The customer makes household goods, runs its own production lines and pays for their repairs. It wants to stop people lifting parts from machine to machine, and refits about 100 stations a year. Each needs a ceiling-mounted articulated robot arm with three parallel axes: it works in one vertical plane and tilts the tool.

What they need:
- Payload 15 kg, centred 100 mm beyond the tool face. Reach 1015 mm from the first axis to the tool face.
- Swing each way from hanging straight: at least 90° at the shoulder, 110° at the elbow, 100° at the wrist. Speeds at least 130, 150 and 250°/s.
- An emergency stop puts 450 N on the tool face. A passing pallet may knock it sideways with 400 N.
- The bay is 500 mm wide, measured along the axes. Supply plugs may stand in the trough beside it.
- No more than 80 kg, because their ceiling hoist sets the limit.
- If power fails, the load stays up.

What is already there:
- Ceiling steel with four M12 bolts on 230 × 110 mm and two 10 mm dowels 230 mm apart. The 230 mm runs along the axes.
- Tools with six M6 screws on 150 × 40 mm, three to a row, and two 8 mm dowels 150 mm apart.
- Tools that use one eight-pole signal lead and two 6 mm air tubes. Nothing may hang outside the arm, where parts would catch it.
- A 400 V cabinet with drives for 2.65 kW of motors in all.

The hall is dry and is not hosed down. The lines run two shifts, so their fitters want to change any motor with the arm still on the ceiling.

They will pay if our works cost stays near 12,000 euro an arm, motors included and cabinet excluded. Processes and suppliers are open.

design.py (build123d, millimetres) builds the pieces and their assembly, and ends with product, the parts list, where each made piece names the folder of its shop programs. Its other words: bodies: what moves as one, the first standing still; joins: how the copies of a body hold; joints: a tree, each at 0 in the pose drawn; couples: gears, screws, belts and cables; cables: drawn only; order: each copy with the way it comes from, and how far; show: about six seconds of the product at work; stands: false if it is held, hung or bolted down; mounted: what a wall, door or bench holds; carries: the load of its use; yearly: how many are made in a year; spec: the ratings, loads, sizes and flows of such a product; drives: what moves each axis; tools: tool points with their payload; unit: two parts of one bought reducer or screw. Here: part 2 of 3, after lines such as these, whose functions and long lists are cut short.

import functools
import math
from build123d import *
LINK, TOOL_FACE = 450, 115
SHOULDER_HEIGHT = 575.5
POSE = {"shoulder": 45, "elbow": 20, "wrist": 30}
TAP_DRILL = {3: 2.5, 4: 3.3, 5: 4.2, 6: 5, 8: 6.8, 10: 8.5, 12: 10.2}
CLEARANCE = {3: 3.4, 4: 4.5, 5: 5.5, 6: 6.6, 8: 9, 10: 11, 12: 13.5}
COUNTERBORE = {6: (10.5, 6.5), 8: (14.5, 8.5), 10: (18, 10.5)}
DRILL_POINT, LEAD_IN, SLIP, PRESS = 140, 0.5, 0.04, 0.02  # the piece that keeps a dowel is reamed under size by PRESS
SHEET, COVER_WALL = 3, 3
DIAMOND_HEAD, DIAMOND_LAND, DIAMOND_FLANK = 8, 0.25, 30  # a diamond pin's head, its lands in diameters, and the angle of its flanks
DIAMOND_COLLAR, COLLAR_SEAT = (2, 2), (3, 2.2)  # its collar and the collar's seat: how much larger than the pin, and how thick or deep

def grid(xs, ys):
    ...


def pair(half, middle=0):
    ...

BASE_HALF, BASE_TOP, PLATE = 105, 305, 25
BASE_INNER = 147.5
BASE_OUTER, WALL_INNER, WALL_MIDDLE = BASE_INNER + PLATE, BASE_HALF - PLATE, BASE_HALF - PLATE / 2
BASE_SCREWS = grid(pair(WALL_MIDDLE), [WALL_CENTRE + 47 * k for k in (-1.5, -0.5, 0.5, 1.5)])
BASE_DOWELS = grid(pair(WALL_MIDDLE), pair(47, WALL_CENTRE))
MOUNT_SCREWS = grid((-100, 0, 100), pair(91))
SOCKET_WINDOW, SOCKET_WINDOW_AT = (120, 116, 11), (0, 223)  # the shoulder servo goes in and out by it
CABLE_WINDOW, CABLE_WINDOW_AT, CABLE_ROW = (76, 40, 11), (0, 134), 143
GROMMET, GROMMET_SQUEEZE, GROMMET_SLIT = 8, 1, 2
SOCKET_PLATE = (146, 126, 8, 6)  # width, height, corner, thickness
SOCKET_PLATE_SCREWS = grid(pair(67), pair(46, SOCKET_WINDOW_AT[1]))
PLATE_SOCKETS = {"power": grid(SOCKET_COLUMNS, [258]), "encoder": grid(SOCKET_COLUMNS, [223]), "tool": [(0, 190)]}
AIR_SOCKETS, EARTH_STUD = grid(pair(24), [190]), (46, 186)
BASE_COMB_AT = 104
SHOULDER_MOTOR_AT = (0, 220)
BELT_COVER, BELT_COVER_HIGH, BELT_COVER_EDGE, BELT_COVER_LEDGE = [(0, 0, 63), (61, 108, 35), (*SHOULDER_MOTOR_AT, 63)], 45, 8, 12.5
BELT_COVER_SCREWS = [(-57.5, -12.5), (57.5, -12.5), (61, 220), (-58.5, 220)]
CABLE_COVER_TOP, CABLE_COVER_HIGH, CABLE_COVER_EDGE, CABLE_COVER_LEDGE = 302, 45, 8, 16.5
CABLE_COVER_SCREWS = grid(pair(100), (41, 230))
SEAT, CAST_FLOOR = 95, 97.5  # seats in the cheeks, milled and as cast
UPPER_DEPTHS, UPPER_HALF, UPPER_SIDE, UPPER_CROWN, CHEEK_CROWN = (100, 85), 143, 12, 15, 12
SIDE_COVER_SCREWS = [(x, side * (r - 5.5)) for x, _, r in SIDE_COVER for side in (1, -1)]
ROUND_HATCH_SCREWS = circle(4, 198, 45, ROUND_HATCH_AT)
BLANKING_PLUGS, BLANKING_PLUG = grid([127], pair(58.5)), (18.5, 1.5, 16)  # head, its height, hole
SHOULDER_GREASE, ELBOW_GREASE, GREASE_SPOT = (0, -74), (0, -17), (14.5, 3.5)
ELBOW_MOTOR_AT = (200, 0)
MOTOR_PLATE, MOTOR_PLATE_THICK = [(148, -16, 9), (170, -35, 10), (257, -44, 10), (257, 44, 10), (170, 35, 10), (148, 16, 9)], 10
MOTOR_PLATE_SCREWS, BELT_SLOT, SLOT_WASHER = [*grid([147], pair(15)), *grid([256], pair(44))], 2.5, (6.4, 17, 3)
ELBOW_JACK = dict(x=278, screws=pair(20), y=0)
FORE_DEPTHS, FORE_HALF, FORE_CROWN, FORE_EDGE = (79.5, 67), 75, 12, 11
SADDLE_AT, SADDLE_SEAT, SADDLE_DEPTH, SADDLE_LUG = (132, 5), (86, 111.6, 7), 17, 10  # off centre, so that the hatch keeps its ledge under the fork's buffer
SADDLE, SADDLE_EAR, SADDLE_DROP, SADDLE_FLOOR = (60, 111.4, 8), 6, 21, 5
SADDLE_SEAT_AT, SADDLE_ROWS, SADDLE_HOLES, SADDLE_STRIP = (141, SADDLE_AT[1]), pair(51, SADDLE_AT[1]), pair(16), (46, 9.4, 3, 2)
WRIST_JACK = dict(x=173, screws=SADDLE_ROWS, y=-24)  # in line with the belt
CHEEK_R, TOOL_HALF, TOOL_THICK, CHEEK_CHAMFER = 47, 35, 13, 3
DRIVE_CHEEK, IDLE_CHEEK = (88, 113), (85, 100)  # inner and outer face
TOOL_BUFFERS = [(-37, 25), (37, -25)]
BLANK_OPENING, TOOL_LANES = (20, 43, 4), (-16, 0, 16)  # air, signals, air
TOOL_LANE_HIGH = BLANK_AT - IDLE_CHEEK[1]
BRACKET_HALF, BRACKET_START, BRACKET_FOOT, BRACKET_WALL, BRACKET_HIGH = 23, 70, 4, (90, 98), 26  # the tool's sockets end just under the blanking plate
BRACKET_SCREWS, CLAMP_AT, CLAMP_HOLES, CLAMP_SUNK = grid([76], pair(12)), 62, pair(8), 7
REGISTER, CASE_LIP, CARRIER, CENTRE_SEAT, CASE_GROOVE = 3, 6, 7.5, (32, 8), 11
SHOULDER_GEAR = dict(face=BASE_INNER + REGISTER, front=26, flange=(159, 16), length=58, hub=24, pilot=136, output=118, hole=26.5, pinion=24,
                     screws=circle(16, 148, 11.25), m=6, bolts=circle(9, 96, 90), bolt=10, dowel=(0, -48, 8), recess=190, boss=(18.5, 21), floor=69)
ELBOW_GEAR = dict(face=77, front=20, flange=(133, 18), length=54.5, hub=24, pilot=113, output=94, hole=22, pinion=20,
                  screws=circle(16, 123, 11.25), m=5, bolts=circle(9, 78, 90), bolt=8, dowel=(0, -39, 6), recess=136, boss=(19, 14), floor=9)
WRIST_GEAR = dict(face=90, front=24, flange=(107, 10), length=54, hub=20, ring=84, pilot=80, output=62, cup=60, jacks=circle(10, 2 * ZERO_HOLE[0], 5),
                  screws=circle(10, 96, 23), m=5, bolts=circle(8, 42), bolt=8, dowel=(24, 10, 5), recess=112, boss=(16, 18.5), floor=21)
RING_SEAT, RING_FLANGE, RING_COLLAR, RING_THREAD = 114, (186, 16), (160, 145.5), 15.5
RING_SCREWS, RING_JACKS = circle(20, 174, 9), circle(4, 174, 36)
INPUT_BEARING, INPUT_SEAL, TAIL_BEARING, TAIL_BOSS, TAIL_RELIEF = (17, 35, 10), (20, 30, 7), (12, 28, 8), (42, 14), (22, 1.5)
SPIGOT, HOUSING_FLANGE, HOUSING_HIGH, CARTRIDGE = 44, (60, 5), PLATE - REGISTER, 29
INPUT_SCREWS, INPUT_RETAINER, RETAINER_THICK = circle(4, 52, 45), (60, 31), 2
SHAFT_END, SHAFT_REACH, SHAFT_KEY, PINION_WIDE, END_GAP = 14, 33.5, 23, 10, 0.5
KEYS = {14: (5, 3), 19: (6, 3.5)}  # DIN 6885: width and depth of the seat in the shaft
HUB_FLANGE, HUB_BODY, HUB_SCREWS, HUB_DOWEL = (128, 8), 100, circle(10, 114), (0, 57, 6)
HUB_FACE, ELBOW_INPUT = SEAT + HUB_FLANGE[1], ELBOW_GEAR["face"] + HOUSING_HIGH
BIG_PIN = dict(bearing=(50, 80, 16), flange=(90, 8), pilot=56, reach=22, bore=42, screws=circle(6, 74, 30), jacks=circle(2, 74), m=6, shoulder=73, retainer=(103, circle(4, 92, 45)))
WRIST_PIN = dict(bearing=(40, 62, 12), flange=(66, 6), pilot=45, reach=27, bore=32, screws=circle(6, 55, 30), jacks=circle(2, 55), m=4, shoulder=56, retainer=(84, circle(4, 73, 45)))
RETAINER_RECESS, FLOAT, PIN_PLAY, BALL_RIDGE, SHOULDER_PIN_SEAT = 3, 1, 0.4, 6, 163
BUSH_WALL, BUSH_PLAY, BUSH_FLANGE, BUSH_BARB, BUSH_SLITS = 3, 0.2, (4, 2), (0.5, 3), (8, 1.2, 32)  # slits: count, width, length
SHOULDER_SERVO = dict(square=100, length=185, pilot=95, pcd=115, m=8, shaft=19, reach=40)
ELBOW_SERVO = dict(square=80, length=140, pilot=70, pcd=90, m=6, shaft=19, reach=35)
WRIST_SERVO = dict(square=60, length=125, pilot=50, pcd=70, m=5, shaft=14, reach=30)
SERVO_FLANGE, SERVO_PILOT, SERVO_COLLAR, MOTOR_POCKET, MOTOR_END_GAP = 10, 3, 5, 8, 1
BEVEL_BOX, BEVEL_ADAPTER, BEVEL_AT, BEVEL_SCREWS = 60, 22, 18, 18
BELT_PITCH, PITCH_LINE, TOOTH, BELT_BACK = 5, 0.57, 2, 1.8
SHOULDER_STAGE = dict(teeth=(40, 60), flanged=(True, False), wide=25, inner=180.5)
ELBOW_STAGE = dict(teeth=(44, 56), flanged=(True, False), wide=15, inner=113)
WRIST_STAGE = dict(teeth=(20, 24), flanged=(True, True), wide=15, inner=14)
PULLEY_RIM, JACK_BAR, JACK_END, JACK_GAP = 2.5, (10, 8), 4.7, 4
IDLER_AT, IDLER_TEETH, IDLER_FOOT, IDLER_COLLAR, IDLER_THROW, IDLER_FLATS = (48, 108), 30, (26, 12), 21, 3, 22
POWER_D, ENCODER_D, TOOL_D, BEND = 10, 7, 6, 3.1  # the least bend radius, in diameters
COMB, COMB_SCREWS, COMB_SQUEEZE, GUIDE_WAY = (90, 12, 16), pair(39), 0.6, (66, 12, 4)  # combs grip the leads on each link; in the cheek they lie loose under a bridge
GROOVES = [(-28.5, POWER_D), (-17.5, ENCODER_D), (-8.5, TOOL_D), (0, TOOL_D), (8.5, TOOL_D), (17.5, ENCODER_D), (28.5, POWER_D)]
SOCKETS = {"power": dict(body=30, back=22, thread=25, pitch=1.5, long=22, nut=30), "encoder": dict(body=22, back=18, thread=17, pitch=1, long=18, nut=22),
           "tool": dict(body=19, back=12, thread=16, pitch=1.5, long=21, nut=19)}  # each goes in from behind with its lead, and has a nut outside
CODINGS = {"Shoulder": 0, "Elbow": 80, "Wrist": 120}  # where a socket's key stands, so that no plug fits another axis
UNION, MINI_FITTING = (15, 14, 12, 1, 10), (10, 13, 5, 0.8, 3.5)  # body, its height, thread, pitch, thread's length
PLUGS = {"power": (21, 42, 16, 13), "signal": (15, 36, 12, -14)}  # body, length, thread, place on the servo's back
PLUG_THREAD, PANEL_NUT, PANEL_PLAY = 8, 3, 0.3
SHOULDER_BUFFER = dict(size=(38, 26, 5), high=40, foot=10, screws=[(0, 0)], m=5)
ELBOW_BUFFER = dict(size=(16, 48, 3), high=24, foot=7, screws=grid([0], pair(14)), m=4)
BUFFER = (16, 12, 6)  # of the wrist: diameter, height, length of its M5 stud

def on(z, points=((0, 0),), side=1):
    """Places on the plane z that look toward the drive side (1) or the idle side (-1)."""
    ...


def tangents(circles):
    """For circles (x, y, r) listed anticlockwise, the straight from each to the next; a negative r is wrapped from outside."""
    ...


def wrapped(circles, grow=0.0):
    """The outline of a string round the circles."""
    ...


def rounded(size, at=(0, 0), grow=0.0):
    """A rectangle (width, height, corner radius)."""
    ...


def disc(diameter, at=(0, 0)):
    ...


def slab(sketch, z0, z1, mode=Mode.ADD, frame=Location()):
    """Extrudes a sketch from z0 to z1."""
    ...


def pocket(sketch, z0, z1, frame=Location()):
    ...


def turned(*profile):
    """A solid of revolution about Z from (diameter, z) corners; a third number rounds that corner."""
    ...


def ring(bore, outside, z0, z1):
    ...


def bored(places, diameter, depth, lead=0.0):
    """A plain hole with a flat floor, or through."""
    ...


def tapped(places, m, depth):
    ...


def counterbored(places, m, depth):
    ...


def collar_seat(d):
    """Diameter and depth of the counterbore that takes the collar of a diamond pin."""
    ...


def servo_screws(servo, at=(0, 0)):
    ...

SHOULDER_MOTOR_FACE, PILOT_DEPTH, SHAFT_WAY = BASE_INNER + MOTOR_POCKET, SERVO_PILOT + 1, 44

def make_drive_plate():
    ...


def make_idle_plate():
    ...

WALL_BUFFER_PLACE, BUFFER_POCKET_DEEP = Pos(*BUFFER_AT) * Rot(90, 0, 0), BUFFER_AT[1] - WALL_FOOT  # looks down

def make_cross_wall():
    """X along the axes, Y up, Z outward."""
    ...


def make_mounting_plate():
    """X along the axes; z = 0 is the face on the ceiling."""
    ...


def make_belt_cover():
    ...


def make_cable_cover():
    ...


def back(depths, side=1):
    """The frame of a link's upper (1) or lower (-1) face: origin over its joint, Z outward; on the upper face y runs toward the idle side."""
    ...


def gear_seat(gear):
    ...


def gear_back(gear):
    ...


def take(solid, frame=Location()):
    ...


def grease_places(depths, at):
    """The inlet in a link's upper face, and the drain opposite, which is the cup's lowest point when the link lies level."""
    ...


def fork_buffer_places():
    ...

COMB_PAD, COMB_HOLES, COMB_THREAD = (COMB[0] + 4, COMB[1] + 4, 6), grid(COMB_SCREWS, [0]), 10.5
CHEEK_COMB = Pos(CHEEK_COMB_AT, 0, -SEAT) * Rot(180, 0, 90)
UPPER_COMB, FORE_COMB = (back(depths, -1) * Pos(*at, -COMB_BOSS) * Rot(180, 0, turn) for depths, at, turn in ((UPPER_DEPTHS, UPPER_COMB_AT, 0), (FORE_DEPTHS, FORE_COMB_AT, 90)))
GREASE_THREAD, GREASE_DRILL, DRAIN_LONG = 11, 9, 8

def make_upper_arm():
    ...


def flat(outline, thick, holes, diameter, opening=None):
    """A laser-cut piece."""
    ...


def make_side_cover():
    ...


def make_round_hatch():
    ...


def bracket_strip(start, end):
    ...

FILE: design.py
def bracket_ports(lanes, side=1):
    """Places on the outer (1) or inner (-1) face of the bracket's wall."""
    return [Pos(BRACKET_WALL[side > 0], y, TOOL_LANE_HIGH) * Rot(0, side * 90, 0) for y in lanes]


def make_socket_bracket():
    """Stands on the idle cheek, and carries the sockets for the tool"""
    thick = BRACKET_WALL[1] - BRACKET_WALL[0]
    with BuildPart() as bracket:
        slab(bracket_strip(BRACKET_START, BRACKET_WALL[1]), 0, BRACKET_FOOT)
        slab(bracket_strip(*BRACKET_WALL), 0, BRACKET_HIGH)
        bored(on(BRACKET_FOOT, BRACKET_SCREWS), CLEARANCE[4], BRACKET_FOOT)
        bored(bracket_ports(TOOL_LANES[1:2]), SOCKETS["tool"]["thread"] + PANEL_PLAY, thick)
        bored(bracket_ports(TOOL_LANES[::2]), MINI_FITTING[2], thick)
    return bracket.part


# ---------------------------------------------------------------- joints

SEAL_AT, RING_GROOVE, SHAFT_WAY_IN = INPUT_BEARING[2] + 1, (23.5, 2.7, 1.5), INPUT_SEAL[0] + 2  # O-ring groove: from the face, width, depth


def cartridge_bore():
    """The bore for the bearing and the seal, from the retainer's face inward."""
    (_, d, wide), (_, seal, deep) = INPUT_BEARING, INPUT_SEAL
    return [(d + 2 * LEAD_IN, 0), (d, -LEAD_IN), (d, -wide), (seal + 1, -wide), (seal, -SEAL_AT), (seal, -SEAL_AT - deep), (SHAFT_WAY_IN, -SEAL_AT - deep), (SHAFT_WAY_IN, -CARTRIDGE)]


def cartridge_outline():
    """From the nose, which seals in the reducer's output, to the flange."""
    nose, body, step = CENTRE_SEAT[0] - 0.1, SPIGOT - SLIP, END_GAP - HOUSING_HIGH
    return [(nose - 2, -CARTRIDGE), (nose, 1 - CARTRIDGE), (nose, step), (body - 2, step), (body, step + 1), (body, -HOUSING_FLANGE[1]), (HOUSING_FLANGE[0], -HOUSING_FLANGE[1])]


def make_input_housing():
    (flange, thick), (start, wide, deep) = HOUSING_FLANGE, RING_GROOVE
    with BuildPart() as housing:
        add(turned(*cartridge_bore(), *cartridge_outline(), (flange, 0)))
        take(ring(CENTRE_SEAT[0] - 2 * deep, SPIGOT, -start - wide, -start))
        bored(on(0, INPUT_SCREWS), CLEARANCE[4], thick)
    return housing.part


HUB_LAND, HUB_SEAT = ELBOW_GEAR["face"] - HUB_FACE, ELBOW_INPUT - HOUSING_FLANGE[1] - HUB_FACE


def hub_bore():
    """The seat of the input housing, from the flange inward."""
    recess = HOUSING_FLANGE[0] + 1
    return [(recess, 0), (recess, HUB_SEAT), (SPIGOT + 2 * LEAD_IN, HUB_SEAT), (SPIGOT, HUB_SEAT - LEAD_IN), (SPIGOT, HUB_LAND)]


def hub_register():
    d, end = ELBOW_GEAR["output"], HUB_LAND - REGISTER
    return [(d + 2 * LEAD_IN, end), (d, end + LEAD_IN), (d, HUB_LAND)]


def hub_outline():
    (flange, thick), body, end = HUB_FLANGE, HUB_BODY - 2 * SLIP, HUB_LAND - REGISTER
    return [(body - 2, end), (body, end + 1), (body, -thick), (flange, -thick)]


def make_elbow_hub():
    flange, thick = HUB_FLANGE
    with BuildPart() as hub:
        add(turned(*hub_bore(), *hub_register()[::-1], *hub_outline(), (flange, 0)))
        counterbored(on(0, ELBOW_GEAR["bolts"]), ELBOW_GEAR["bolt"], -HUB_LAND)
        bored(on(0, [ELBOW_GEAR["dowel"][:2]]), ELBOW_GEAR["dowel"][2] - PRESS, -HUB_LAND)
        bored(on(HUB_LAND, [ELBOW_GEAR["dowel"][:2]], -1), *collar_seat(ELBOW_GEAR["dowel"][2]))
        bored(on(0, HUB_SCREWS), CLEARANCE[6], thick)
        bored(on(0, [HUB_DOWEL[:2]]), HUB_DOWEL[2] - PRESS, thick)
        tapped(on(HUB_SEAT, INPUT_SCREWS), 4, 11)
    return hub.part


RING_LAND, RING_TOP = SHOULDER_GEAR["face"] - SHOULDER_GEAR["front"], RING_SEAT + RING_FLANGE[1]


def ring_bore():
    """From the arm's side outward: room for the reducer's flange, and the seat on its case."""
    room, pilot = SHOULDER_GEAR["flange"][0] + 0.4, SHOULDER_GEAR["pilot"]
    return [(room + 2 * LEAD_IN, RING_SEAT), (room, RING_SEAT + LEAD_IN), (room, RING_LAND), (pilot + 2 * LEAD_IN, RING_LAND), (pilot, RING_LAND + LEAD_IN), (pilot, RING_COLLAR[1])]


def make_flange_ring():
    """Joins the shoulder reducer's case to the upper arm."""
    (flange, thick), (collar, top) = RING_FLANGE, RING_COLLAR
    with BuildPart() as part:
        add(turned(*ring_bore(), (collar, top), (collar, RING_TOP), (flange, RING_TOP), (flange, RING_SEAT)))
        bored(on(RING_TOP, RING_SCREWS), CLEARANCE[6], thick)
        bored(on(RING_TOP, RING_JACKS), 5, thick)
        tapped(on(RING_LAND, SHOULDER_GEAR["screws"], -1), SHOULDER_GEAR["m"], RING_THREAD)
    return part.part


KEY_LONG, END_THREAD = 16, {14: 5, 19: 6}


def key_place(shaft, z):
    """The floor of a keyseat, which looks along +Y."""
    return Pos(0, shaft / 2 - KEYS[shaft][1], z) * Rot(-90, 0, 0) * Rot(0, 0, 90)


def key_outline(shaft):
    with BuildSketch() as sketch:
        SlotOverall(KEY_LONG, KEYS[shaft][0])
    return sketch.sketch


def make_input_retainer():
    return flat(disc(INPUT_RETAINER[0]), RETAINER_THICK, INPUT_SCREWS, CLEARANCE[4], disc(INPUT_RETAINER[1]))


def pin_length(pin):
    return pin["reach"] + pin["bearing"][2] + 2 * FLOAT


def pin_outline(pin):
    """From the tip to the back of the flange."""
    journal, pilot, (flange, thick), long = pin["bearing"][0] - SLIP / 2, pin["pilot"] - PIN_PLAY, pin["flange"], pin_length(pin)
    return [(journal - 2, -long), (journal, 1 - long), (journal, -pin["reach"]), (pilot - 1, -pin["reach"]), (pilot, LEAD_IN - pin["reach"]), (pilot, 0), (flange, 0), (flange, thick)]


def hollow_pin(pin):
    thick, bore = pin["flange"][1], pin["bore"]
    with BuildPart() as part:
        add(turned(*pin_outline(pin), (bore + 2 * LEAD_IN, thick), (bore, thick - LEAD_IN), (bore, -pin_length(pin))))
        bored(on(thick, pin["screws"]), CLEARANCE[pin["m"]], thick)
        bored(on(thick, pin["jacks"]), pin["m"], thick)
    return part.part


def cable_bush(pin):
    """Lines a pin, with rounded mouths; its slit end snaps behind the pin, and both flanks of the barb slope, so that a thumb pushes it out again."""
    (rim, thick), (barb, nose), (count, gap, slit) = BUSH_FLANGE, BUSH_BARB, BUSH_SLITS
    hole, long = pin["bore"], pin_length(pin) + pin["flange"][1] + nose
    outside, bore, flange, crest = hole - 2 * BUSH_PLAY, hole - 2 * BUSH_WALL, hole + 2 * rim, hole + 2 * barb
    with BuildPart() as bush:
        add(turned((flange, 0), (flange, thick), (bore, thick, 4), (bore, -long, 2), (crest - 2, -long), (crest, nose - barb - BUSH_PLAY - long), (outside, nose - long), (outside, 0)))
        with BuildSketch(Plane.XY.offset(-long)):
            with PolarLocations(hole / 2, count):
                Rectangle(4 * BUSH_WALL, gap)
        extrude(amount=slit, mode=Mode.SUBTRACT)
    return bush.part


def bearing_retainer(pin):
    return flat(disc(pin["retainer"][0] - 1), RETAINER_THICK, pin["retainer"][1], CLEARANCE[4], disc(pin["shoulder"]))


def make_support_pin():
    return hollow_pin(BIG_PIN)


def make_wrist_pin():
    return hollow_pin(WRIST_PIN)


def make_cable_bush():
    return cable_bush(BIG_PIN)


def make_wrist_bush():
    return cable_bush(WRIST_PIN)


def make_bearing_retainer():
    return bearing_retainer(BIG_PIN)


def make_wrist_retainer():
    return bearing_retainer(WRIST_PIN)


IDLER_WIDE = 2 * INPUT_BEARING[2]
IDLER_TOP = IDLER_FOOT[1] + IDLER_WIDE + 0.3  # the washer clamps the pin, and only keeps the bearings on


def idler_pin_outline():
    (foot, high), seat, collar, top = IDLER_FOOT, INPUT_BEARING[0] - PRESS, IDLER_COLLAR, IDLER_TOP
    return [(seat - 0.6, top), (seat, top - 0.3), (seat, high), (collar, high), (collar, high - 2.5), (foot, high - 2.5), (foot, 0)]


def make_idler_pin():
    """Turning it about its off-centre screw tightens the belt."""
    with BuildPart() as pin:
        add(turned((0, IDLER_TOP), *idler_pin_outline(), (0, 0)))
        bored(on(IDLER_TOP, [(0, IDLER_THROW)]), CLEARANCE[6], IDLER_TOP + 1)
        for side in (1, -1):
            pocket(rounded((10, IDLER_FOOT[0], 1), (side * (IDLER_FLATS / 2 + 5), 0)), 0, IDLER_FOOT[1])
    return pin.part


def slot(at, m):
    with BuildSketch() as sketch:
        with Locations(at):
            SlotCenterToCenter(2 * BELT_SLOT, CLEARANCE[m])
    return sketch.sketch


def make_motor_plate():
    with BuildPart() as plate:
        slab(wrapped(MOTOR_PLATE), 0, MOTOR_PLATE_THICK)
        bored(on(0, [ELBOW_MOTOR_AT], -1), ELBOW_SERVO["pilot"], MOTOR_PLATE_THICK, LEAD_IN)
        bored(on(0, servo_screws(ELBOW_SERVO, ELBOW_MOTOR_AT), -1), ELBOW_SERVO["m"], MOTOR_PLATE_THICK)
        for at in MOTOR_PLATE_SCREWS:
            pocket(slot(at, 6), 0, MOTOR_PLATE_THICK)
    return plate.part


SADDLE_FOOT, SADDLE_WELL, BEVEL_HOLES = (52, 54, 8), (47, 47, 6.5), grid(pair(BEVEL_SCREWS), pair(BEVEL_SCREWS, BEVEL_AT))


def saddle_ears():
    return rounded(SADDLE, (0, SADDLE_AT[1]))


def make_motor_saddle():
    """Bridges the hatch and carries the bevel gearbox; z = 0 lies on the lugs."""
    with BuildPart() as saddle:
        slab(saddle_ears(), 0, SADDLE_EAR)
        slab(rounded(SADDLE_FOOT, (0, BEVEL_AT)), -SADDLE_DROP, 0)
        pocket(rounded(SADDLE_WELL, (0, BEVEL_AT)), SADDLE_FLOOR - SADDLE_DROP, SADDLE_EAR)
        bored(on(SADDLE_FLOOR - SADDLE_DROP, BEVEL_HOLES), CLEARANCE[5], SADDLE_FLOOR)
        for at in grid(SADDLE_HOLES, SADDLE_ROWS):
            pocket(slot(at, 5), 0, SADDLE_EAR)
    return saddle.part


def make_saddle_strip():
    """Spreads the force of two screws over their slots."""
    return flat(rounded(SADDLE_STRIP), SADDLE_STRIP[3], grid(SADDLE_HOLES, [0]), CLEARANCE[5])


def jack_outline(jack):
    low, high = jack["screws"]
    return rounded((JACK_BAR[0], high - low + 2 * JACK_END, 3), (0, (low + high) / 2))


def jack_place(jack):
    return Pos(JACK_BAR[0] / 2, jack["y"], JACK_BAR[1] / 2) * Rot(0, 90, 0)


def jack_bar(jack):
    """Its screw pushes a motor away from the driven pulley to tighten the belt, and then backs the screws in the slots."""
    wide, high = JACK_BAR
    with BuildPart() as bar:
        slab(jack_outline(jack), 0, high)
        bored(on(high, grid([0], jack["screws"])), CLEARANCE[5], high)
        bored([jack_place(jack)], 4, wide)
    return bar.part


def make_elbow_jack_bar():
    return jack_bar(ELBOW_JACK)


def make_wrist_jack_bar():
    return jack_bar(WRIST_JACK)


def make_connector_plate():
    thick = SOCKET_PLATE[3]
    with BuildPart() as plate:
        slab(rounded(SOCKET_PLATE, SOCKET_WINDOW_AT), -thick, 0)
        bored(on(0, SOCKET_PLATE_SCREWS), CLEARANCE[5], thick)
        for kind, points in PLATE_SOCKETS.items():
            bored(on(0, points), SOCKETS[kind]["thread"] + PANEL_PLAY, thick)
        bored(on(0, AIR_SOCKETS), UNION[2], thick)
        bored(on(0, [EARTH_STUD]), 5, thick)
    return plate.part


def cable_comb(ways, size=COMB, screws=COMB_HOLES, sunk=0):
    """X across the cables, which run through the ways."""
    long, wide, high = size
    with BuildPart() as comb:
        slab(rounded((long, wide, 3)), 0, high)
        for way in ways:
            pocket(way, -wide, wide, Rot(90, 0, 0))
        bored(on(high, screws), CLEARANCE[4], high)
        if sunk:
            bored(on(high, screws), 8, sunk)
    return comb.part


def groove(x, d, deep):
    """For a lead of diameter d."""
    return rounded((d + 0.4, 2 * d, d / 2), (x, deep - d))


def make_cable_comb():
    return cable_comb([groove(x, d, d - COMB_SQUEEZE) for x, d in GROOVES])


def make_cable_guide():
    wide, high, corner = GUIDE_WAY
    return cable_comb([rounded((wide, 2 * high, corner))])


def make_tool_clamp():
    """Two of them grip the tool's leads between them."""
    ways = [groove(y, TOOL_D, (TOOL_D - COMB_SQUEEZE) / 2) for y in TOOL_LANES]
    return cable_comb(ways, (2 * BRACKET_HALF, COMB[1], TOOL_LANE_HIGH), grid(CLAMP_HOLES, [0]), CLAMP_SUNK)


def make_cable_grommet():
    """A foam block, squeezed into the base's cable window; the slit between its holes stretches over the plugs."""
    with BuildPart() as grommet:
        with BuildSketch():
            add(rounded(CABLE_WINDOW, CABLE_WINDOW_AT, GROMMET_SQUEEZE))
            for x, d in GROOVES:
                add(disc(d, (x, CABLE_ROW)), mode=Mode.SUBTRACT)
            with Locations((0, CABLE_ROW)):
                Rectangle(GROOVES[-1][0] - GROOVES[0][0], GROMMET_SLIT, mode=Mode.SUBTRACT)
        extrude(amount=GROMMET)
    return grommet.part



HEADS = {"ISO4762": {4: (7, 4, 3), 5: (8.5, 5, 4), 6: (10, 6, 5), 8: (13, 8, 6), 10: (16, 10, 8)},
         "ISO7380": {4: (7.6, 2.2, 2.5), 5: (9.5, 2.75, 3), 6: (10.5, 3.3, 4)}}  # head, its height, key


def hex_socket(z, across, deep):
    with BuildSketch(Plane.XY.offset(z)) as key:
        RegularPolygon(across / 2, 6, major_radius=False)
    extrude(key.sketch, -deep, mode=Mode.SUBTRACT)


@functools.cache
def screw(name):
    standard, size = name.split(" M")
    m, long = map(int, size.split("x"))
    (head, high, key), tip = HEADS[standard][m], min(0.12 * m, 0.6)
    crown = [(head, 0.9 * high), (0.9 * head, high)] if standard == "ISO4762" else [(head, 0.15 * high), (0.9 * head, 0.4 * high), (0.7 * head, 0.75 * high), (0.46 * head, high)]
    with BuildPart() as part:
        add(turned((0, -long), (m - 2 * tip, -long), (m, tip - long), (m, 0), (head, 0), *crown, (0, high)))
        hex_socket(high, key, 0.55 * high)
    return part.part


def dowel(d, long):
    return turned((0, 0), (0.8 * d, 0), (d, 0.1 * d), (d, long - 0.1 * d), (0.8 * d, long), (0, long))


def diamond(d):
    """The section of a diamond pin's head: four flanks leave two lands, along X."""
    r, land, slope = (d - PRESS) / 2, DIAMOND_LAND * d / 2, math.tan(math.radians(DIAMOND_FLANK))
    tip = math.sqrt(r ** 2 - land ** 2) + land / slope
    with BuildSketch() as sketch:
        Circle(r)
        Polygon((tip, 0), (0, tip * slope), (-tip, 0), (0, -tip * slope), align=None, mode=Mode.INTERSECT)
    return sketch.sketch


def diamond_pin(d, deep):
    """A locating pin whose head bears only along X. z = 0 is the face of the joint, which shuts its collar in."""
    (over, thick), floor = DIAMOND_COLLAR, COLLAR_SEAT[1]
    with BuildPart() as part:
        add(Pos(0, 0, -DIAMOND_HEAD) * dowel(d, DIAMOND_HEAD + deep))
        pocket(disc(2 * d) - diamond(d), -DIAMOND_HEAD, floor - thick)
        slab(disc(d + over), floor - thick, floor)
    return part.part


def clocking_pin(gear, deep):
    """The diamond pin beside a reducer's register: its lands stand across the radius, so that it only sets the angle."""
    x, y, d = gear["dowel"]
    return Pos(x, y, gear["face"]) * Rot(0, 0, math.degrees(math.atan2(y, x)) + 90) * diamond_pin(d, deep)


def ball_track(d, outside, wide, ridge, gap):
    land = d + 0.32 * (outside - d) + gap
    return [(land, 0), *([(land, wide / 4), (land + ridge, wide / 2), (land, 3 * wide / 4)] if ridge else []), (land, wide)]


def inner_ring(d, outside, wide, ridge=0):
    return turned((d, wide), (d, 0), *ball_track(d, outside, wide, ridge, 0))


def outer_ring(d, outside, wide, ridge=0):
    return turned((outside, wide), (outside, 0), *ball_track(d, outside, wide, ridge, 0.2))


def o_ring(bore, cord=2):
    with BuildPart() as part:
        Torus((bore + cord) / 2, cord / 2)
    return part.part


def shaft_seal():
    d, outside, wide = INPUT_SEAL
    return turned((d, 0), (d + 3, 0), (d + 3, wide - 1.5), (outside - 3, wide - 1.5), (outside - 3, 0), (outside, 0), (outside, wide), (d + 1, wide), (d, 2))


def key(shaft):
    with BuildPart() as part:
        slab(key_outline(shaft), 0, KEYS[shaft][0])
    return part.part


def keyway(shaft, z0, z1):
    wide, deep = KEYS[shaft]
    bored(on(z1), shaft, z1 - z0 + 0.2)
    pocket(rounded((wide, 2 * wide, 0.1), (0, shaft / 2 - deep + 0.3)), z0 - 0.2, z1 + 0.2)


def keyed_end(shaft, z, key_at, frame=Location()):
    """Keyseat and centre thread of a bought shaft that ends at z."""
    pocket(key_outline(shaft), 0, 5, frame * key_place(shaft, key_at))
    bored([frame * Pos(0, 0, z)], END_THREAD[shaft], 12)


def race(gear, play):
    d, z = gear["output"] + play, -gear["hub"] / 2 - 2
    return [(d, z + 2), (d + 4, z), (d, z - 2)]


def gear_mouth(gear, lip):
    """A case's bore round the output flange, from the inside outward."""
    d = gear["output"] + 0.2
    return [(d, -gear["hub"] - 0.1), *race(gear, 0.2)[::-1], (d, -lip)]


def bolt_depth(gear):
    return 1.75 * gear["bolt"]


def output_flange(gear, *inside):
    d = gear["output"]
    with BuildPart() as part:
        add(turned((d - SLIP - 1, 0), (d - SLIP, -LEAD_IN), (d - SLIP, -REGISTER - 1), *race(gear, 0), (d, -gear["hub"]), *inside))
        bored(on(0, gear["bolts"]), gear["bolt"], bolt_depth(gear))
        bored(on(0, [gear["dowel"][:2]]), gear["dowel"][2], 10)
    return part.part


def cycloidal_case(gear):
    """The pin ring with its flange; the discs, cranks and spur gears are drawn as one with it."""
    (flange, thick), front, long, pilot, (_, wide, deep) = gear["flange"], gear["front"], gear["length"], gear["pilot"] - SLIP, RING_GROOVE
    seat, rear = front + thick, long + CARRIER
    with BuildPart() as part:
        add(turned((pilot, -CASE_LIP), (pilot, -front), (flange, -front), (flange, -seat), (pilot, -seat), (pilot, 1 - long), (pilot - 2, -long), (gear["output"], -long),
                   (gear["output"], -rear), (gear["hole"], -rear), (gear["hole"], -gear["hub"] - 0.1), *gear_mouth(gear, CASE_LIP)))
        take(ring(gear["pilot"] - 2 * deep, flange, -seat - CASE_GROOVE - wide, -seat - CASE_GROOVE))
        bored(on(-front, gear["screws"]), CLEARANCE[gear["m"]], thick)
    return part.part


def cycloidal_output(gear):
    seat, deep = CENTRE_SEAT
    return output_flange(gear, (gear["hole"], -gear["hub"]), (gear["hole"], -deep), (seat, -deep), (seat, -1), (seat + 2, 0))


def input_gear(gear):
    """Comes with its reducer, hardened, with its seats ground to order; z = 0 is the face of its housing."""
    end, seat, land, journal = SHAFT_END - PRESS, INPUT_BEARING[0] + PRESS / 2, INPUT_SEAL[0], TAIL_BEARING[0] - PRESS / 2
    shoulder, teeth, floor = -INPUT_BEARING[2], -HOUSING_HIGH - gear["length"] - CARRIER, gear["floor"] - gear["face"] - HOUSING_HIGH
    tip, shank = floor - TAIL_BEARING[2], INPUT_BEARING[0]
    with BuildPart() as part:
        add(turned((0, SHAFT_REACH), (end - 1, SHAFT_REACH), (end, SHAFT_REACH - LEAD_IN), (end, -END_GAP), (seat - 0.6, -END_GAP), (seat, -END_GAP - 0.3), (seat, shoulder),
                   (land - 0.6, shoulder), (land, shoulder - 0.8), (land, -CARTRIDGE), (shank, -CARTRIDGE - 3), (shank, teeth + PINION_WIDE), (gear["pinion"], teeth + PINION_WIDE),
                   (gear["pinion"], teeth + 1), (gear["pinion"] - 2, teeth), (SHAFT_END, teeth), (SHAFT_END, floor + 1), (journal, floor + 1), (journal, tip + 1), (journal - 2, tip), (0, tip)))
        keyed_end(SHAFT_END, SHAFT_REACH, SHAFT_KEY)
    return part.part


def circular_spline(gear):
    """Housing of a strain wave unit, with the outer ring of its crossed-roller bearing."""
    (flange, thick), front, long, pilot, cup, lip = gear["flange"], gear["front"], gear["length"], gear["pilot"] - SLIP, gear["cup"] + 0.2, 4
    with BuildPart() as part:
        add(turned((gear["ring"], -lip), (gear["ring"], -front), (flange, -front), (flange, -front - thick), (pilot, -front - thick), (pilot, 1 - long), (pilot - 2, -long),
                   (20.2, -long), (20.2, 5 - long), (cup, 5 - long), (cup, -gear["hub"] - 0.1), *gear_mouth(gear, lip)))
        bored(on(-front, gear["screws"]), CLEARANCE[gear["m"]], thick)
        bored(on(-front, gear["jacks"]), TAP_DRILL[gear["m"]], thick)
    return part.part

def flexspline(gear):
    """Output flange of a strain wave unit, with its cup."""
    cup, hub, end = gear["cup"], gear["hub"], 5.5 - gear["length"]
    return output_flange(gear, (cup, -hub), (cup, end), (cup - 2, end), (cup - 2, -hub), (0, -hub), (0, 0))


STUB, STUB_KEY = 21.5, 12  # keyed stub of the wrist's reducer and bevel gearbox, from the case


def wrist_wave_generator():
    d, end = WRIST_GEAR["cup"] - 2.2, WRIST_GEAR["length"]
    stub = Pos(0, 0, -end) * Rot(180, 0, 0)
    with BuildPart() as part:
        add(stub * turned((0, -24), (20, -24), (20, -17), (d, -17), (d, -5.1), (20, -5.1), (20, 2), (SHAFT_END - PRESS, 2), (SHAFT_END - PRESS, STUB), (0, STUB)))
        keyed_end(SHAFT_END, STUB, STUB_KEY, stub)
    return part.part


def servo_lengths(servo):
    """Where the stator and the brake end."""
    return -round(0.62 * servo["length"]), -round(0.82 * servo["length"])


def servo_section(servo):
    with BuildSketch() as sketch:
        RectangleRounded(servo["square"] - 2, servo["square"] - 2, servo["square"] / 3.2)
        with Locations(*servo_screws(servo)):
            Circle(HEADS["ISO4762"][servo["m"]][0] / 2 + 1.5, mode=Mode.SUBTRACT)
    return sketch.sketch


def servo_stator(servo):
    square, end, journal = servo["square"], servo_lengths(servo)[0], servo["shaft"] + 6
    with BuildPart() as part:
        slab(rounded((square, square, 8)), -SERVO_FLANGE, 0)
        slab(servo_section(servo), end, -SERVO_FLANGE)
        slab(disc(servo["pilot"] - SLIP), 0, SERVO_PILOT)
        bored(on(0, servo_screws(servo)), CLEARANCE[servo["m"]], SERVO_FLANGE)
        pocket(disc(journal + 0.1), end, SERVO_PILOT)
        pocket(disc(square / 2 + 1), end + 10, -16)
    return part.part


def servo_brake(servo):
    start, end = servo_lengths(servo)
    with BuildPart() as part:
        slab(servo_section(servo), end, start)
        pocket(disc(servo["shaft"] + 6.1), end, start)
        pocket(disc(0.6 * servo["square"] + 1), start - 9.2, start - 4.8)
    return part.part


def servo_encoder(servo):
    """The encoder's cap, with the sockets for power and signals."""
    start, end = servo_lengths(servo)[1], -servo["length"]
    with BuildPart() as part:
        slab(servo_section(servo), end, start)
        pocket(disc(38), start - 12, start)
        for _, _, thread, x in PLUGS.values():
            slab(disc(thread + 3, (x, 0)), end - 2, end)
            slab(disc(thread, (x, 0)), end - 2 - PLUG_THREAD, end - 2)
    return part.part


def servo_key_at(servo):
    return servo["reach"] - KEY_LONG / 2 - 2


def servo_rotor(servo):
    (stator, brake), d, journal = servo_lengths(servo), servo["shaft"] - PRESS, servo["shaft"] + 6
    drum, disk = servo["square"] / 2, 0.6 * servo["square"]
    with BuildPart() as part:
        add(turned((0, servo["reach"]), (d, servo["reach"]), (d, SERVO_COLLAR), (journal, SERVO_COLLAR), (journal, -16.1), (drum, -16.1), (drum, stator + 10.1), (journal, stator + 10.1),
                   (journal, stator - 5), (disk, stator - 5), (disk, stator - 9), (journal, stator - 9), (journal, brake - 6), (34, brake - 6), (34, brake - 8), (0, brake - 8)))
        keyed_end(servo["shaft"], servo["reach"], servo_key_at(servo))
    return part.part


BEVEL_REACH = BEVEL_BOX / 2 + BEVEL_ADAPTER
BEVEL_IN, BEVEL_OUT = Pos(BEVEL_REACH, 0, 0) * Rot(0, -90, 0), Pos(0, -BEVEL_BOX / 2, 0) * Rot(90, 0, 0)


def bevel_case():
    """X along the forearm, Z toward the saddle; the output points along -Y."""
    half = BEVEL_BOX / 2
    with BuildPart() as part:
        Box(BEVEL_BOX, BEVEL_BOX, BEVEL_BOX)
        Box(41, 41, 41, mode=Mode.SUBTRACT)
        slab(rounded((BEVEL_BOX - 1, BEVEL_BOX - 1, 7)), 0, BEVEL_ADAPTER, frame=BEVEL_IN)
        bored([BEVEL_IN * Rot(180, 0, 0)], WRIST_SERVO["pilot"], PILOT_DEPTH)
        pocket(disc(28.1), 0, BEVEL_REACH, BEVEL_IN)
        pocket(disc(20.1), -BEVEL_BOX + 4, 0, BEVEL_OUT)
        bored([BEVEL_IN * place for place in on(0, servo_screws(WRIST_SERVO), -1)], WRIST_SERVO["m"], 12)
        bored(on(half, grid(pair(BEVEL_SCREWS), pair(BEVEL_SCREWS))), 5, 8.5)
    return part.part


def bevel_pinion():
    with BuildPart() as part:
        add(turned((0, SERVO_COLLAR), (28, SERVO_COLLAR), (28, BEVEL_REACH - 20.4), (37.4, BEVEL_REACH - 20.4), (37.4, BEVEL_REACH - 19), (23.4, BEVEL_REACH - 12), (0, BEVEL_REACH - 12)))
        keyway(WRIST_SERVO["shaft"], SERVO_COLLAR, WRIST_SERVO["reach"] + 1)
    return part.part


def bevel_wheel():
    mid = -BEVEL_BOX / 2
    with BuildPart() as part:
        add(turned((0, STUB), (SHAFT_END - PRESS, STUB), (SHAFT_END - PRESS, 2), (20, 2), (20, mid - 12), (23.4, mid - 12), (37.4, mid - 19), (37.4, mid - 20.4), (20, mid - 20.4), (20, mid - 25.9), (0, mid - 25.9)))
        keyed_end(SHAFT_END, STUB, STUB_KEY)
    return part.part


def pulley_radius(teeth):
    return teeth * BELT_PITCH / math.tau - PITCH_LINE


def toothed(teeth):
    r = pulley_radius(teeth)
    with BuildSketch() as sketch:
        Circle(r)
        with PolarLocations(r - 0.55, teeth):
            Circle(1.6, mode=Mode.SUBTRACT)
    return sketch.sketch


def idler_pulley():
    """The toothed rim, with the outer rings of its two bearings."""
    low = SHOULDER_STAGE["inner"] + PULLEY_RIM - 1 - BASE_OUTER - IDLER_FOOT[1]
    with BuildPart() as part:
        slab(toothed(IDLER_TEETH) - disc(INPUT_BEARING[1]), low, low + SHOULDER_STAGE["wide"] + 2)
        add(outer_ring(*INPUT_BEARING[:2], IDLER_WIDE))
    return part.part


def pulley(stage, which, shaft, start, end):
    """A 5MGT pulley, finish-bored with a keyway and clamped between start and end; z = 0 is its inner face.

    The motor's pulley (0) has flanges. The driven one (1) has them where the belt's runs are long; elsewhere the belt slides off it.
    """
    teeth = stage["teeth"][which]
    r, wide = pulley_radius(teeth), stage["wide"] + 2 * PULLEY_RIM
    with BuildPart() as part:
        slab(toothed(teeth), 0, wide)
        if stage["flanged"][which]:
            for z in (0, wide - 2):
                slab(disc(2 * r + 5), z, z + 2)
        if start < 0:
            slab(disc(shaft + 8), start, 0)
        keyway(shaft, start, wide)
        if end < wide:
            bored(on(wide), 24, wide - end)
    return part.part


def motor_pulley(stage, servo, face):
    """Stands on the collar of its servo, whose flange is at face."""
    inner = stage["inner"] - face
    return Pos(0, 0, inner) * pulley(stage, 0, servo["shaft"], SERVO_COLLAR - inner, servo["reach"] + MOTOR_END_GAP - inner)


def input_pulley(stage, face):
    """Stands on the inner ring of the input bearing, whose housing ends at face."""
    inner = stage["inner"] - face
    return Pos(0, 0, inner) * pulley(stage, 1, SHAFT_END, -inner, SHAFT_REACH + END_GAP - inner)


def pulley_circles(wheels):
    return [(x, y, pulley_radius(teeth)) for x, y, teeth in wheels]


def belt_length(wheels):
    """The pitch line round the pulleys, to the nearest whole tooth."""
    return BELT_PITCH * round(wrapped(pulley_circles(wheels), PITCH_LINE).wire().length / BELT_PITCH)


def belt(stage, wheels):
    """A toothed belt round the pulleys (x, y, teeth); its teeth are drawn on the free runs only"""
    circles, spots = pulley_circles(wheels), []
    for (x0, y0), (x1, y1), a in tangents(circles):
        long = math.hypot(x1 - x0, y1 - y0)
        spots += [(x0 + (x1 - x0) * s / long - (TOOTH - 1.5) * math.cos(a), y0 + (y1 - y0) * s / long - (TOOTH - 1.5) * math.sin(a)) for s in range(0, int(long) - 2, BELT_PITCH)]
    spots = [p for p in spots if all(math.dist(p, c[:2]) > c[2] + 1.6 for c in circles)]
    with BuildPart() as part:
        with BuildSketch():
            add(wrapped(circles, BELT_BACK))
            add(wrapped(circles), mode=Mode.SUBTRACT)
            with Locations(*spots):
                Circle(1.5)
        extrude(amount=stage["wide"])
    return part.part


def socket(kind, coding=0):
    """z = 0 is the back of its panel."""
    body, rear, thread, long = (SOCKETS[kind][size] for size in ("body", "back", "thread", "long"))
    with BuildPart() as part:
        add(turned((0, -rear), (body - 6, -rear), (body - 6, -3), (body, -3), (body, 0), (thread, 0), (thread, long), (thread - 4, long), (thread - 4, long - 9), (0, long - 9)))
        slab(rounded((1.6, 3, 0.5), (0, thread / 2 - 2.5)), long - 9, long, frame=Rot(0, 0, coding))
    return part.part


def panel_nut(kind):
    with BuildPart() as part:
        with BuildSketch():
            RegularPolygon(SOCKETS[kind]["nut"] / 2, 6, major_radius=False)
            Circle(SOCKETS[kind]["thread"] / 2, mode=Mode.SUBTRACT)
        extrude(amount=PANEL_NUT)
    return part.part


def air_fitting(body, high, thread, pitch, long):
    """A push-in fitting for 6 mm tube, with its release collar."""
    bore = min(4, thread / 2)
    return turned((bore, -long), (thread, -long), (thread, 0), (body, 0), (body, high - 3), (body - 2, high - 3), (body - 2, high - 1), (body, high - 1), (body, high),
                  (TOOL_D, high), (TOOL_D, 1), (bore, 1))


def plug(kind):
    body, long, thread, _ = PLUGS[kind]
    return turned((thread, 0), (body, 0), (body, 12), (body - 2, 12), (body - 2, long - 10), (body - 6, long), (0, long), (0, PLUG_THREAD + 0.5), (thread, PLUG_THREAD + 0.5))


def buffer():
    d, high, stud = BUFFER
    return turned((0, -stud), (5, -stud), (5, 0), (d, 0), (d, high, 2), (0, high))


def buffer_block(block):
    """Its screws lie deeper than it is ever squeezed."""
    with BuildPart() as part:
        slab(rounded(block["size"]), 0, block["high"])
        bored(on(block["high"], block["screws"]), HEADS["ISO4762"][block["m"]][0] + 1, block["high"] - block["foot"])
        bored(on(block["foot"], block["screws"]), CLEARANCE[block["m"]], block["foot"])
    return part.part


def grease_plug():
    with BuildPart() as part:
        add(turned((0, -8), (10, -8), (10, 0), (14, 0), (14, 3), (0, 3)))
        hex_socket(3, 5, 5)
    return part.part


def drain_plug():
    """Its thread is tapered; drawn straight"""
    with BuildPart() as part:
        slab(disc(10), -DRAIN_LONG, 0)
        hex_socket(0, 5, 4)
    return part.part


def blanking_plug():
    """Its barb snaps behind the side wall, however thick that is cast."""
    head, high, hole = BLANKING_PLUG
    neck, barb = hole, high - UPPER_SIDE - 0.9
    return turned((0, high), (head, high), (head, 0), (neck, 0), (neck, barb), (hole + 0.8, barb), (hole - 1, barb - 2.5), (hole - 2.5, barb - 2.5), (hole - 2.5, 0), (0, 0))


# ---------------------------------------------------------------- where things are

BASE = Pos(0, 0, SHOULDER_HEIGHT) * Rot(90, 0, 0)
UPPER = BASE * Rot(0, 0, POSE["shoulder"] - 90)
FORE = UPPER * Pos(LINK, 0, 0) * Rot(0, 0, POSE["elbow"])
TOOL = FORE * Pos(LINK, 0, 0) * Rot(0, 0, POSE["wrist"])
ELBOW, WRIST = UPPER * Pos(LINK, 0, 0), FORE * Pos(LINK, 0, 0)
CEILING, WALLS = Pos(0, 0, SHOULDER_HEIGHT + BASE_TOP) * Rot(0, 0, 90), [BASE * Rot(0, a, 0) for a in (90, -90)]
UPPER_BACK, FORE_BACK, FLIP = UPPER * back(UPPER_DEPTHS), FORE * back(FORE_DEPTHS), Rot(180, 0, 0)
FACE, TOOL_LID = TOOL * Pos(TOOL_FACE, 0, 0) * Rot(0, 90, 0), TOOL * Pos(0, 0, -IDLE_CHEEK[1]) * FLIP
INPUTS, HUB = [BASE * Pos(0, 0, BASE_OUTER), ELBOW * Pos(0, 0, ELBOW_INPUT)], ELBOW * Pos(0, 0, HUB_FACE)
TAILS = [frame * Pos(0, 0, gear["floor"] - TAIL_BEARING[2]) for frame, gear in ((UPPER, SHOULDER_GEAR), (FORE, ELBOW_GEAR))]
PINS = [BASE * Pos(0, 0, -SHOULDER_PIN_SEAT) * FLIP, ELBOW * Pos(0, 0, -SEAT) * FLIP, TOOL_LID]
BEARINGS = [frame * Pos(0, 0, RETAINER_RECESS - half) * FLIP for frame, half in ((UPPER, UPPER_HALF), (FORE, FORE_HALF), (WRIST, FORE_HALF))]
SADDLE_PLACE = FORE_BACK * Pos(SADDLE_AT[0], 0, -SADDLE_DEPTH)
BEVEL = SADDLE_PLACE * Pos(0, BEVEL_AT, -SADDLE_DROP - BEVEL_BOX / 2)
SERVOS = [BASE * Pos(*SHOULDER_MOTOR_AT, SHOULDER_MOTOR_FACE) * Rot(0, 0, 90), UPPER * Pos(*ELBOW_MOTOR_AT, SEAT) * Rot(0, 0, 180), BEVEL * BEVEL_IN]
SERVO_SIZES = [SHOULDER_SERVO, ELBOW_SERVO, WRIST_SERVO]
SHOULDER_WHEELS = [(0, 0, SHOULDER_STAGE["teeth"][1]), (*IDLER_AT, IDLER_TEETH), (*SHOULDER_MOTOR_AT, SHOULDER_STAGE["teeth"][0])]
ELBOW_WHEELS = [(*ELBOW_MOTOR_AT, ELBOW_STAGE["teeth"][0]), (LINK, 0, ELBOW_STAGE["teeth"][1])]
WRIST_WHEELS = [(*tuple((FORE.inverse() * BEVEL).position)[:2], WRIST_STAGE["teeth"][0]), (LINK, 0, WRIST_STAGE["teeth"][1])]
STUBS = [BEVEL * BEVEL_OUT, WRIST * Pos(0, 0, gear_back(WRIST_GEAR)) * FLIP]
JACKS = [(UPPER * Pos(ELBOW_JACK["x"], 0, SEAT), ELBOW_JACK), (FORE_BACK * Pos(WRIST_JACK["x"], 0, -SADDLE_DEPTH), WRIST_JACK)]
IDLER, SOCKET_FACE = BASE * Pos(*IDLER_AT, BASE_OUTER), -BASE_OUTER - SOCKET_PLATE[3]
COMBS = [BASE * Pos(0, BASE_COMB_AT, -BASE_OUTER) * FLIP, UPPER * UPPER_COMB, FORE * FORE_COMB, UPPER * CHEEK_COMB]
CLAMP = TOOL_LID * Pos(CLAMP_AT, 0, TOOL_LANE_HIGH) * Rot(0, 0, 90)
PLUG_PLACES = {kind: [frame * Pos(size[3], 0, -servo["length"] - 2) * FLIP for frame, servo in zip(SERVOS, SERVO_SIZES)] for kind, size in PLUGS.items()}
SOCKET_PLACES = {kind: [BASE * place for place in on(-BASE_OUTER, points, -1)] for kind, points in PLATE_SOCKETS.items()}
NUT_PLACES = {kind: [BASE * place for place in on(SOCKET_FACE, points, -1)] for kind, points in PLATE_SOCKETS.items()}
TOOL_NUT = TOOL_LID * bracket_ports(TOOL_LANES)[1]
MOTOR_SHAFT_ENDS = [frame * Pos(0, 0, servo["reach"] + MOTOR_END_GAP) for frame, servo in zip(SERVOS[:2], SERVO_SIZES)]
SHAFT_ENDS = [*(frame * Pos(0, 0, SHAFT_REACH + END_GAP) for frame in INPUTS), *(frame * Pos(0, 0, STUB + END_GAP) for frame in STUBS)]
INLETS, DRAINS = zip(*([frame * place for place in grease_places(depths, at)] for frame, depths, at in ((UPPER, UPPER_DEPTHS, SHOULDER_GREASE), (FORE, FORE_DEPTHS, ELBOW_GREASE))))
WALL_BUFFERS, ROOT_BUFFERS = [frame * WALL_BUFFER_PLACE for frame in WALLS], [UPPER * place for place in fork_buffer_places()]

FASTENERS = {
    "Mounting screw": "ISO4762 M8x25", "Base screw": "ISO4762 M10x30", "Shoulder output bolt": "ISO4762 M10x25", "Shoulder ring screw": "ISO4762 M6x30", "Shoulder case screw": "ISO4762 M6x30",
    "Shoulder servo screw": "ISO4762 M8x25", "Input housing screw": "ISO4762 M4x16", "Idler screw": "ISO4762 M6x50", "Pin screw": "ISO4762 M6x20",
    "Connector plate screw": "ISO4762 M5x16", "Earth screw": "ISO4762 M5x8", "Belt cover screw": "ISO4762 M4x20", "Cable cover screw": "ISO4762 M4x25",
    "Comb screw": "ISO4762 M4x25", "Retainer screw": "ISO7380 M4x10", "Cover screw": "ISO7380 M4x10", "Elbow ring screw": "ISO4762 M5x30",
    "Elbow output bolt": "ISO4762 M8x30", "Hub screw": "ISO4762 M6x20", "Elbow servo screw": "ISO4762 M6x20", "Jack bar screw": "ISO4762 M5x20", "Jack screw": "ISO4762 M4x20",
    "Motor plate screw": "ISO4762 M6x25", "Motor pulley screw": "ISO7380 M6x12", "Pulley screw": "ISO7380 M5x10", "Wrist ring screw": "ISO4762 M5x20",
    "Wrist servo screw": "ISO4762 M5x20", "Gearbox screw": "ISO4762 M5x12", "Saddle screw": "ISO4762 M5x20", "Wrist output bolt": "ISO4762 M8x25",
    "Wrist pin screw": "ISO4762 M4x16", "Tool plate screw": "ISO4762 M6x16", "Tool cover screw": "ISO4762 M4x25", "Blanking plate screw": "ISO7380 M4x8",
    "Shoulder buffer screw": "ISO4762 M5x20", "Elbow buffer screw": "ISO4762 M4x16", "Bracket screw": "ISO4762 M4x12", "Clamp screw": "ISO4762 M4x30",
}


def put(part, frame, places):
    return [frame * place * part for place in places]


def screws(name, frame, z, points=((0, 0),), side=1):
    return put(screw(FASTENERS[name]), frame, on(z, points, side))


def ring_screws(name, frame, gear):
    return screws(name, frame, gear["face"] - gear["front"], gear["screws"])


def at_gear(frame, gear):
    return frame * Pos(0, 0, gear["face"])


def gear_o_ring(frame, gear):
    return frame * Pos(0, 0, gear_seat(gear) - CASE_GROOVE - RING_GROOVE[1] / 2) * o_ring(gear["pilot"] - 2 * RING_GROOVE[2])


if __name__ == "__main__":
    wall, side_cover, support_pin, bush, retainer = make_cross_wall(), make_side_cover(), make_support_pin(), make_cable_bush(), make_bearing_retainer()
    big_inner, big_outer = inner_ring(*BIG_PIN["bearing"], BALL_RIDGE), outer_ring(*BIG_PIN["bearing"], BALL_RIDGE)
    small_bearings = [frame * Pos(0, 0, -INPUT_BEARING[2]) for frame in INPUTS]
    small_keys = [*(frame * key_place(SHAFT_END, SHAFT_KEY) for frame in INPUTS), *(frame * key_place(SHAFT_END, STUB_KEY) for frame in STUBS), SERVOS[2] * key_place(SHAFT_END, servo_key_at(WRIST_SERVO))]
    here, shoulder_belt, elbow_belt, wrist_belt = Location(), SHOULDER_STAGE, ELBOW_STAGE, WRIST_STAGE
    assembly = Compound(children=[
        CEILING * make_mounting_plate(),  # Mounting plate-1
        *put(wall, here, WALLS),  # Cross wall
        BASE * make_drive_plate(),  # Drive plate-1
        BASE * make_idle_plate(),  # Idle plate-1
        *screws("Mounting screw", CEILING, -COUNTERBORE[8][1], MOUNT_SCREWS),  # Mounting screw
        *[copy for side in (1, -1) for copy in screws("Base screw", BASE, side * (BASE_OUTER - COUNTERBORE[10][1]), BASE_SCREWS, side)],  # Base screw
        *put(dowel(8, 20), BASE, [*on(BASE_INNER - 10, BASE_DOWELS), *on(10 - BASE_INNER, BASE_DOWELS, -1)]),  # Base dowel
        *put(buffer_block(SHOULDER_BUFFER), here, WALL_BUFFERS),  # Shoulder buffer
        *[copy for frame in WALL_BUFFERS for copy in screws("Shoulder buffer screw", frame, SHOULDER_BUFFER["foot"], SHOULDER_BUFFER["screws"])],  # Shoulder buffer screw
        *put(buffer_block(ELBOW_BUFFER), here, ROOT_BUFFERS),  # Elbow buffer
        *[copy for frame in ROOT_BUFFERS for copy in screws("Elbow buffer screw", frame, ELBOW_BUFFER["foot"], ELBOW_BUFFER["screws"])],  # Elbow buffer screw
        *put(buffer(), FACE, on(-TOOL_THICK, TOOL_BUFFERS, -1)),  # Buffer
        BASE * Pos(0, 0, BASE_OUTER) * make_belt_cover(),  # Belt cover-1
        *screws("Belt cover screw", BASE, BASE_OUTER + BELT_COVER_LEDGE, BELT_COVER_SCREWS),  # Belt cover screw
        BASE * Pos(0, 0, -BASE_OUTER) * Rot(0, 180, 0) * make_cable_cover(),  # Cable cover-1
        *screws("Cable cover screw", BASE, -BASE_OUTER - CABLE_COVER_LEDGE, CABLE_COVER_SCREWS, -1),  # Cable cover screw
        BASE * Pos(0, 0, -BASE_OUTER) * make_connector_plate(),  # Connector plate-1
        *screws("Connector plate screw", BASE, SOCKET_FACE, SOCKET_PLATE_SCREWS, -1),  # Connector plate screw
        *put(ring(5.3, 10, 0, 1), BASE, on(SOCKET_FACE, [EARTH_STUD], -1)),  # Earth washer
        *screws("Earth screw", BASE, SOCKET_FACE - 1, [EARTH_STUD], -1),  # Earth screw
        SOCKET_PLACES["power"][0] * socket("power", CODINGS["Shoulder"]),  # Shoulder power socket-1
        SOCKET_PLACES["power"][1] * socket("power", CODINGS["Elbow"]),  # Elbow power socket-1
        SOCKET_PLACES["power"][2] * socket("power", CODINGS["Wrist"]),  # Wrist power socket-1
        SOCKET_PLACES["encoder"][0] * socket("encoder", CODINGS["Shoulder"]),  # Shoulder encoder socket-1
        SOCKET_PLACES["encoder"][1] * socket("encoder", CODINGS["Elbow"]),  # Elbow encoder socket-1
        SOCKET_PLACES["encoder"][2] * socket("encoder", CODINGS["Wrist"]),  # Wrist encoder socket-1
        *put(socket("tool"), here, [*SOCKET_PLACES["tool"], TOOL_NUT * Pos(0, 0, BRACKET_WALL[0] - BRACKET_WALL[1])]),  # Signal socket
        *put(panel_nut("power"), here, NUT_PLACES["power"]),  # Power socket nut
        *put(panel_nut("encoder"), here, NUT_PLACES["encoder"]),  # Encoder socket nut
        *put(panel_nut("tool"), here, [*NUT_PLACES["tool"], TOOL_NUT]),  # Socket nut
        *put(air_fitting(*UNION), BASE, on(SOCKET_FACE, AIR_SOCKETS, -1)),  # Air fitting
        *put(plug("power"), here, PLUG_PLACES["power"]),  # Power plug
        *put(plug("signal"), here, PLUG_PLACES["signal"]),  # Encoder plug
        BASE * Pos(0, 0, -BASE_INNER - GROMMET) * make_cable_grommet(),  # Cable grommet-1
        *put(make_cable_comb(), here, COMBS[:3]),  # Cable comb
        COMBS[3] * make_cable_guide(),  # Cable guide-1
        *[copy for frame in COMBS for copy in screws("Comb screw", frame, COMB[2], COMB_HOLES)],  # Comb screw

        SERVOS[0] * servo_stator(SHOULDER_SERVO),  # Shoulder stator-1
        SERVOS[0] * servo_rotor(SHOULDER_SERVO),  # Shoulder rotor-1
        SERVOS[0] * servo_brake(SHOULDER_SERVO),  # Shoulder brake-1
        SERVOS[0] * servo_encoder(SHOULDER_SERVO),  # Shoulder encoder-1
        *screws("Shoulder servo screw", SERVOS[0], -SERVO_FLANGE, servo_screws(SHOULDER_SERVO), -1),  # Shoulder servo screw
        SERVOS[0] * motor_pulley(shoulder_belt, SHOULDER_SERVO, SHOULDER_MOTOR_FACE),  # Shoulder motor pulley-1
        INPUTS[0] * input_pulley(shoulder_belt, BASE_OUTER),  # Shoulder pulley-1
        BASE * Pos(0, 0, shoulder_belt["inner"] + PULLEY_RIM) * belt(shoulder_belt, SHOULDER_WHEELS),  # Shoulder belt-1
        IDLER * make_idler_pin(),  # Idler pin-1
        IDLER * Pos(0, 0, IDLER_FOOT[1]) * idler_pulley(),  # Idler pulley-1
        IDLER * Pos(0, 0, IDLER_FOOT[1]) * inner_ring(*INPUT_BEARING[:2], IDLER_WIDE),  # Idler inner ring-1
        IDLER * Pos(0, IDLER_THROW, IDLER_TOP) * ring(6.6, 22, 0, 2),  # Idler washer-1
        *screws("Idler screw", IDLER, IDLER_TOP + 2, [(0, IDLER_THROW)]),  # Idler screw
        at_gear(UPPER, SHOULDER_GEAR) * cycloidal_case(SHOULDER_GEAR),  # Shoulder reducer case-1
        at_gear(BASE, SHOULDER_GEAR) * cycloidal_output(SHOULDER_GEAR),  # Shoulder reducer output-1
        INPUTS[0] * input_gear(SHOULDER_GEAR),  # Shoulder input gear-1
        UPPER * make_flange_ring(),  # Flange ring-1
        *screws("Shoulder case screw", UPPER, gear_seat(SHOULDER_GEAR), SHOULDER_GEAR["screws"], -1),  # Shoulder case screw
        gear_o_ring(UPPER, SHOULDER_GEAR),  # Shoulder O-ring-1
        *screws("Shoulder ring screw", UPPER, RING_TOP, RING_SCREWS),  # Shoulder ring screw
        *screws("Shoulder output bolt", BASE, BASE_OUTER - COUNTERBORE[10][1], SHOULDER_GEAR["bolts"]),  # Shoulder output bolt
        BASE * clocking_pin(SHOULDER_GEAR, 18),  # Shoulder dowel-1

        *put(make_input_housing(), here, INPUTS),  # Input housing
        *put(make_input_retainer(), here, INPUTS),  # Input retainer
        *[copy for frame in INPUTS for copy in screws("Input housing screw", frame, RETAINER_THICK, INPUT_SCREWS)],  # Input housing screw
        *put(inner_ring(*INPUT_BEARING), here, small_bearings),  # Input bearing inner ring
        *put(outer_ring(*INPUT_BEARING), here, small_bearings),  # Input bearing outer ring
        *put(inner_ring(*TAIL_BEARING), here, TAILS),  # Tail bearing inner ring
        *put(outer_ring(*TAIL_BEARING), here, TAILS),  # Tail bearing outer ring
        *put(shaft_seal(), here, [frame * Pos(0, 0, -SEAL_AT - INPUT_SEAL[2]) for frame in INPUTS]),  # Shaft seal
        *put(o_ring(CENTRE_SEAT[0] - 2 * RING_GROOVE[2]), here, [frame * Pos(0, 0, -RING_GROOVE[0] - RING_GROOVE[1] / 2) for frame in INPUTS]),  # Spigot O-ring
        *put(key(SHAFT_END), here, small_keys),  # Key
        *put(key(19), here, [frame * key_place(19, servo_key_at(servo)) for frame, servo in zip(SERVOS[:2], SERVO_SIZES)]),  # Motor key
        *put(ring(5.5, 18, 0, 2), here, SHAFT_ENDS),  # Pulley washer
        *[copy for frame in SHAFT_ENDS for copy in screws("Pulley screw", frame, 2)],  # Pulley screw
        *put(drain_plug(), here, [place * Pos(0, 0, -1) for place in DRAINS]),  # Drain plug
        *put(ring(6.6, 22, 0, 2), here, MOTOR_SHAFT_ENDS),  # Motor pulley washer
        *[copy for frame in MOTOR_SHAFT_ENDS for copy in screws("Motor pulley screw", frame, 2)],  # Motor pulley screw
        *put(support_pin, here, PINS[:2]),  # Support pin
        *put(bush, here, [frame * Pos(0, 0, BIG_PIN["flange"][1]) for frame in PINS[:2]]),  # Cable bush
        *[copy for frame in PINS[:2] for copy in screws("Pin screw", frame, BIG_PIN["flange"][1], BIG_PIN["screws"])],  # Pin screw
        *put(big_inner, here, [frame * Pos(0, 0, -BIG_PIN["bearing"][2]) for frame in BEARINGS[:2]]),  # Support bearing inner ring
        *put(big_outer, here, [frame * Pos(0, 0, -BIG_PIN["bearing"][2]) for frame in BEARINGS[:2]]),  # Support bearing outer ring
        *put(retainer, here, BEARINGS[:2]),  # Bearing retainer
        *[copy for frame, pin in zip(BEARINGS, (BIG_PIN, BIG_PIN, WRIST_PIN)) for copy in screws("Retainer screw", frame, RETAINER_THICK, pin["retainer"][1])],  # Retainer screw
        *put(grease_plug(), here, [place * Pos(0, 0, -GREASE_SPOT[1]) for place in INLETS]),  # Grease plug

        UPPER * make_upper_arm(),  # Upper arm-1
        *put(side_cover, UPPER, [*on(UPPER_HALF - SHEET), *on(SHEET - UPPER_HALF, side=-1)]),  # Side cover
        UPPER_BACK * Pos(0, 0, -SHEET) * make_round_hatch(),  # Round hatch-1
        *[copy for side in (1, -1) for copy in screws("Cover screw", UPPER, side * UPPER_HALF, SIDE_COVER_SCREWS, side)],  # Cover screw
        *screws("Cover screw", UPPER_BACK, 0, ROUND_HATCH_SCREWS),  # Cover screw
        *put(blanking_plug(), UPPER, on(UPPER_HALF - BLANKING_PLUG[1], BLANKING_PLUGS)),  # Blanking plug
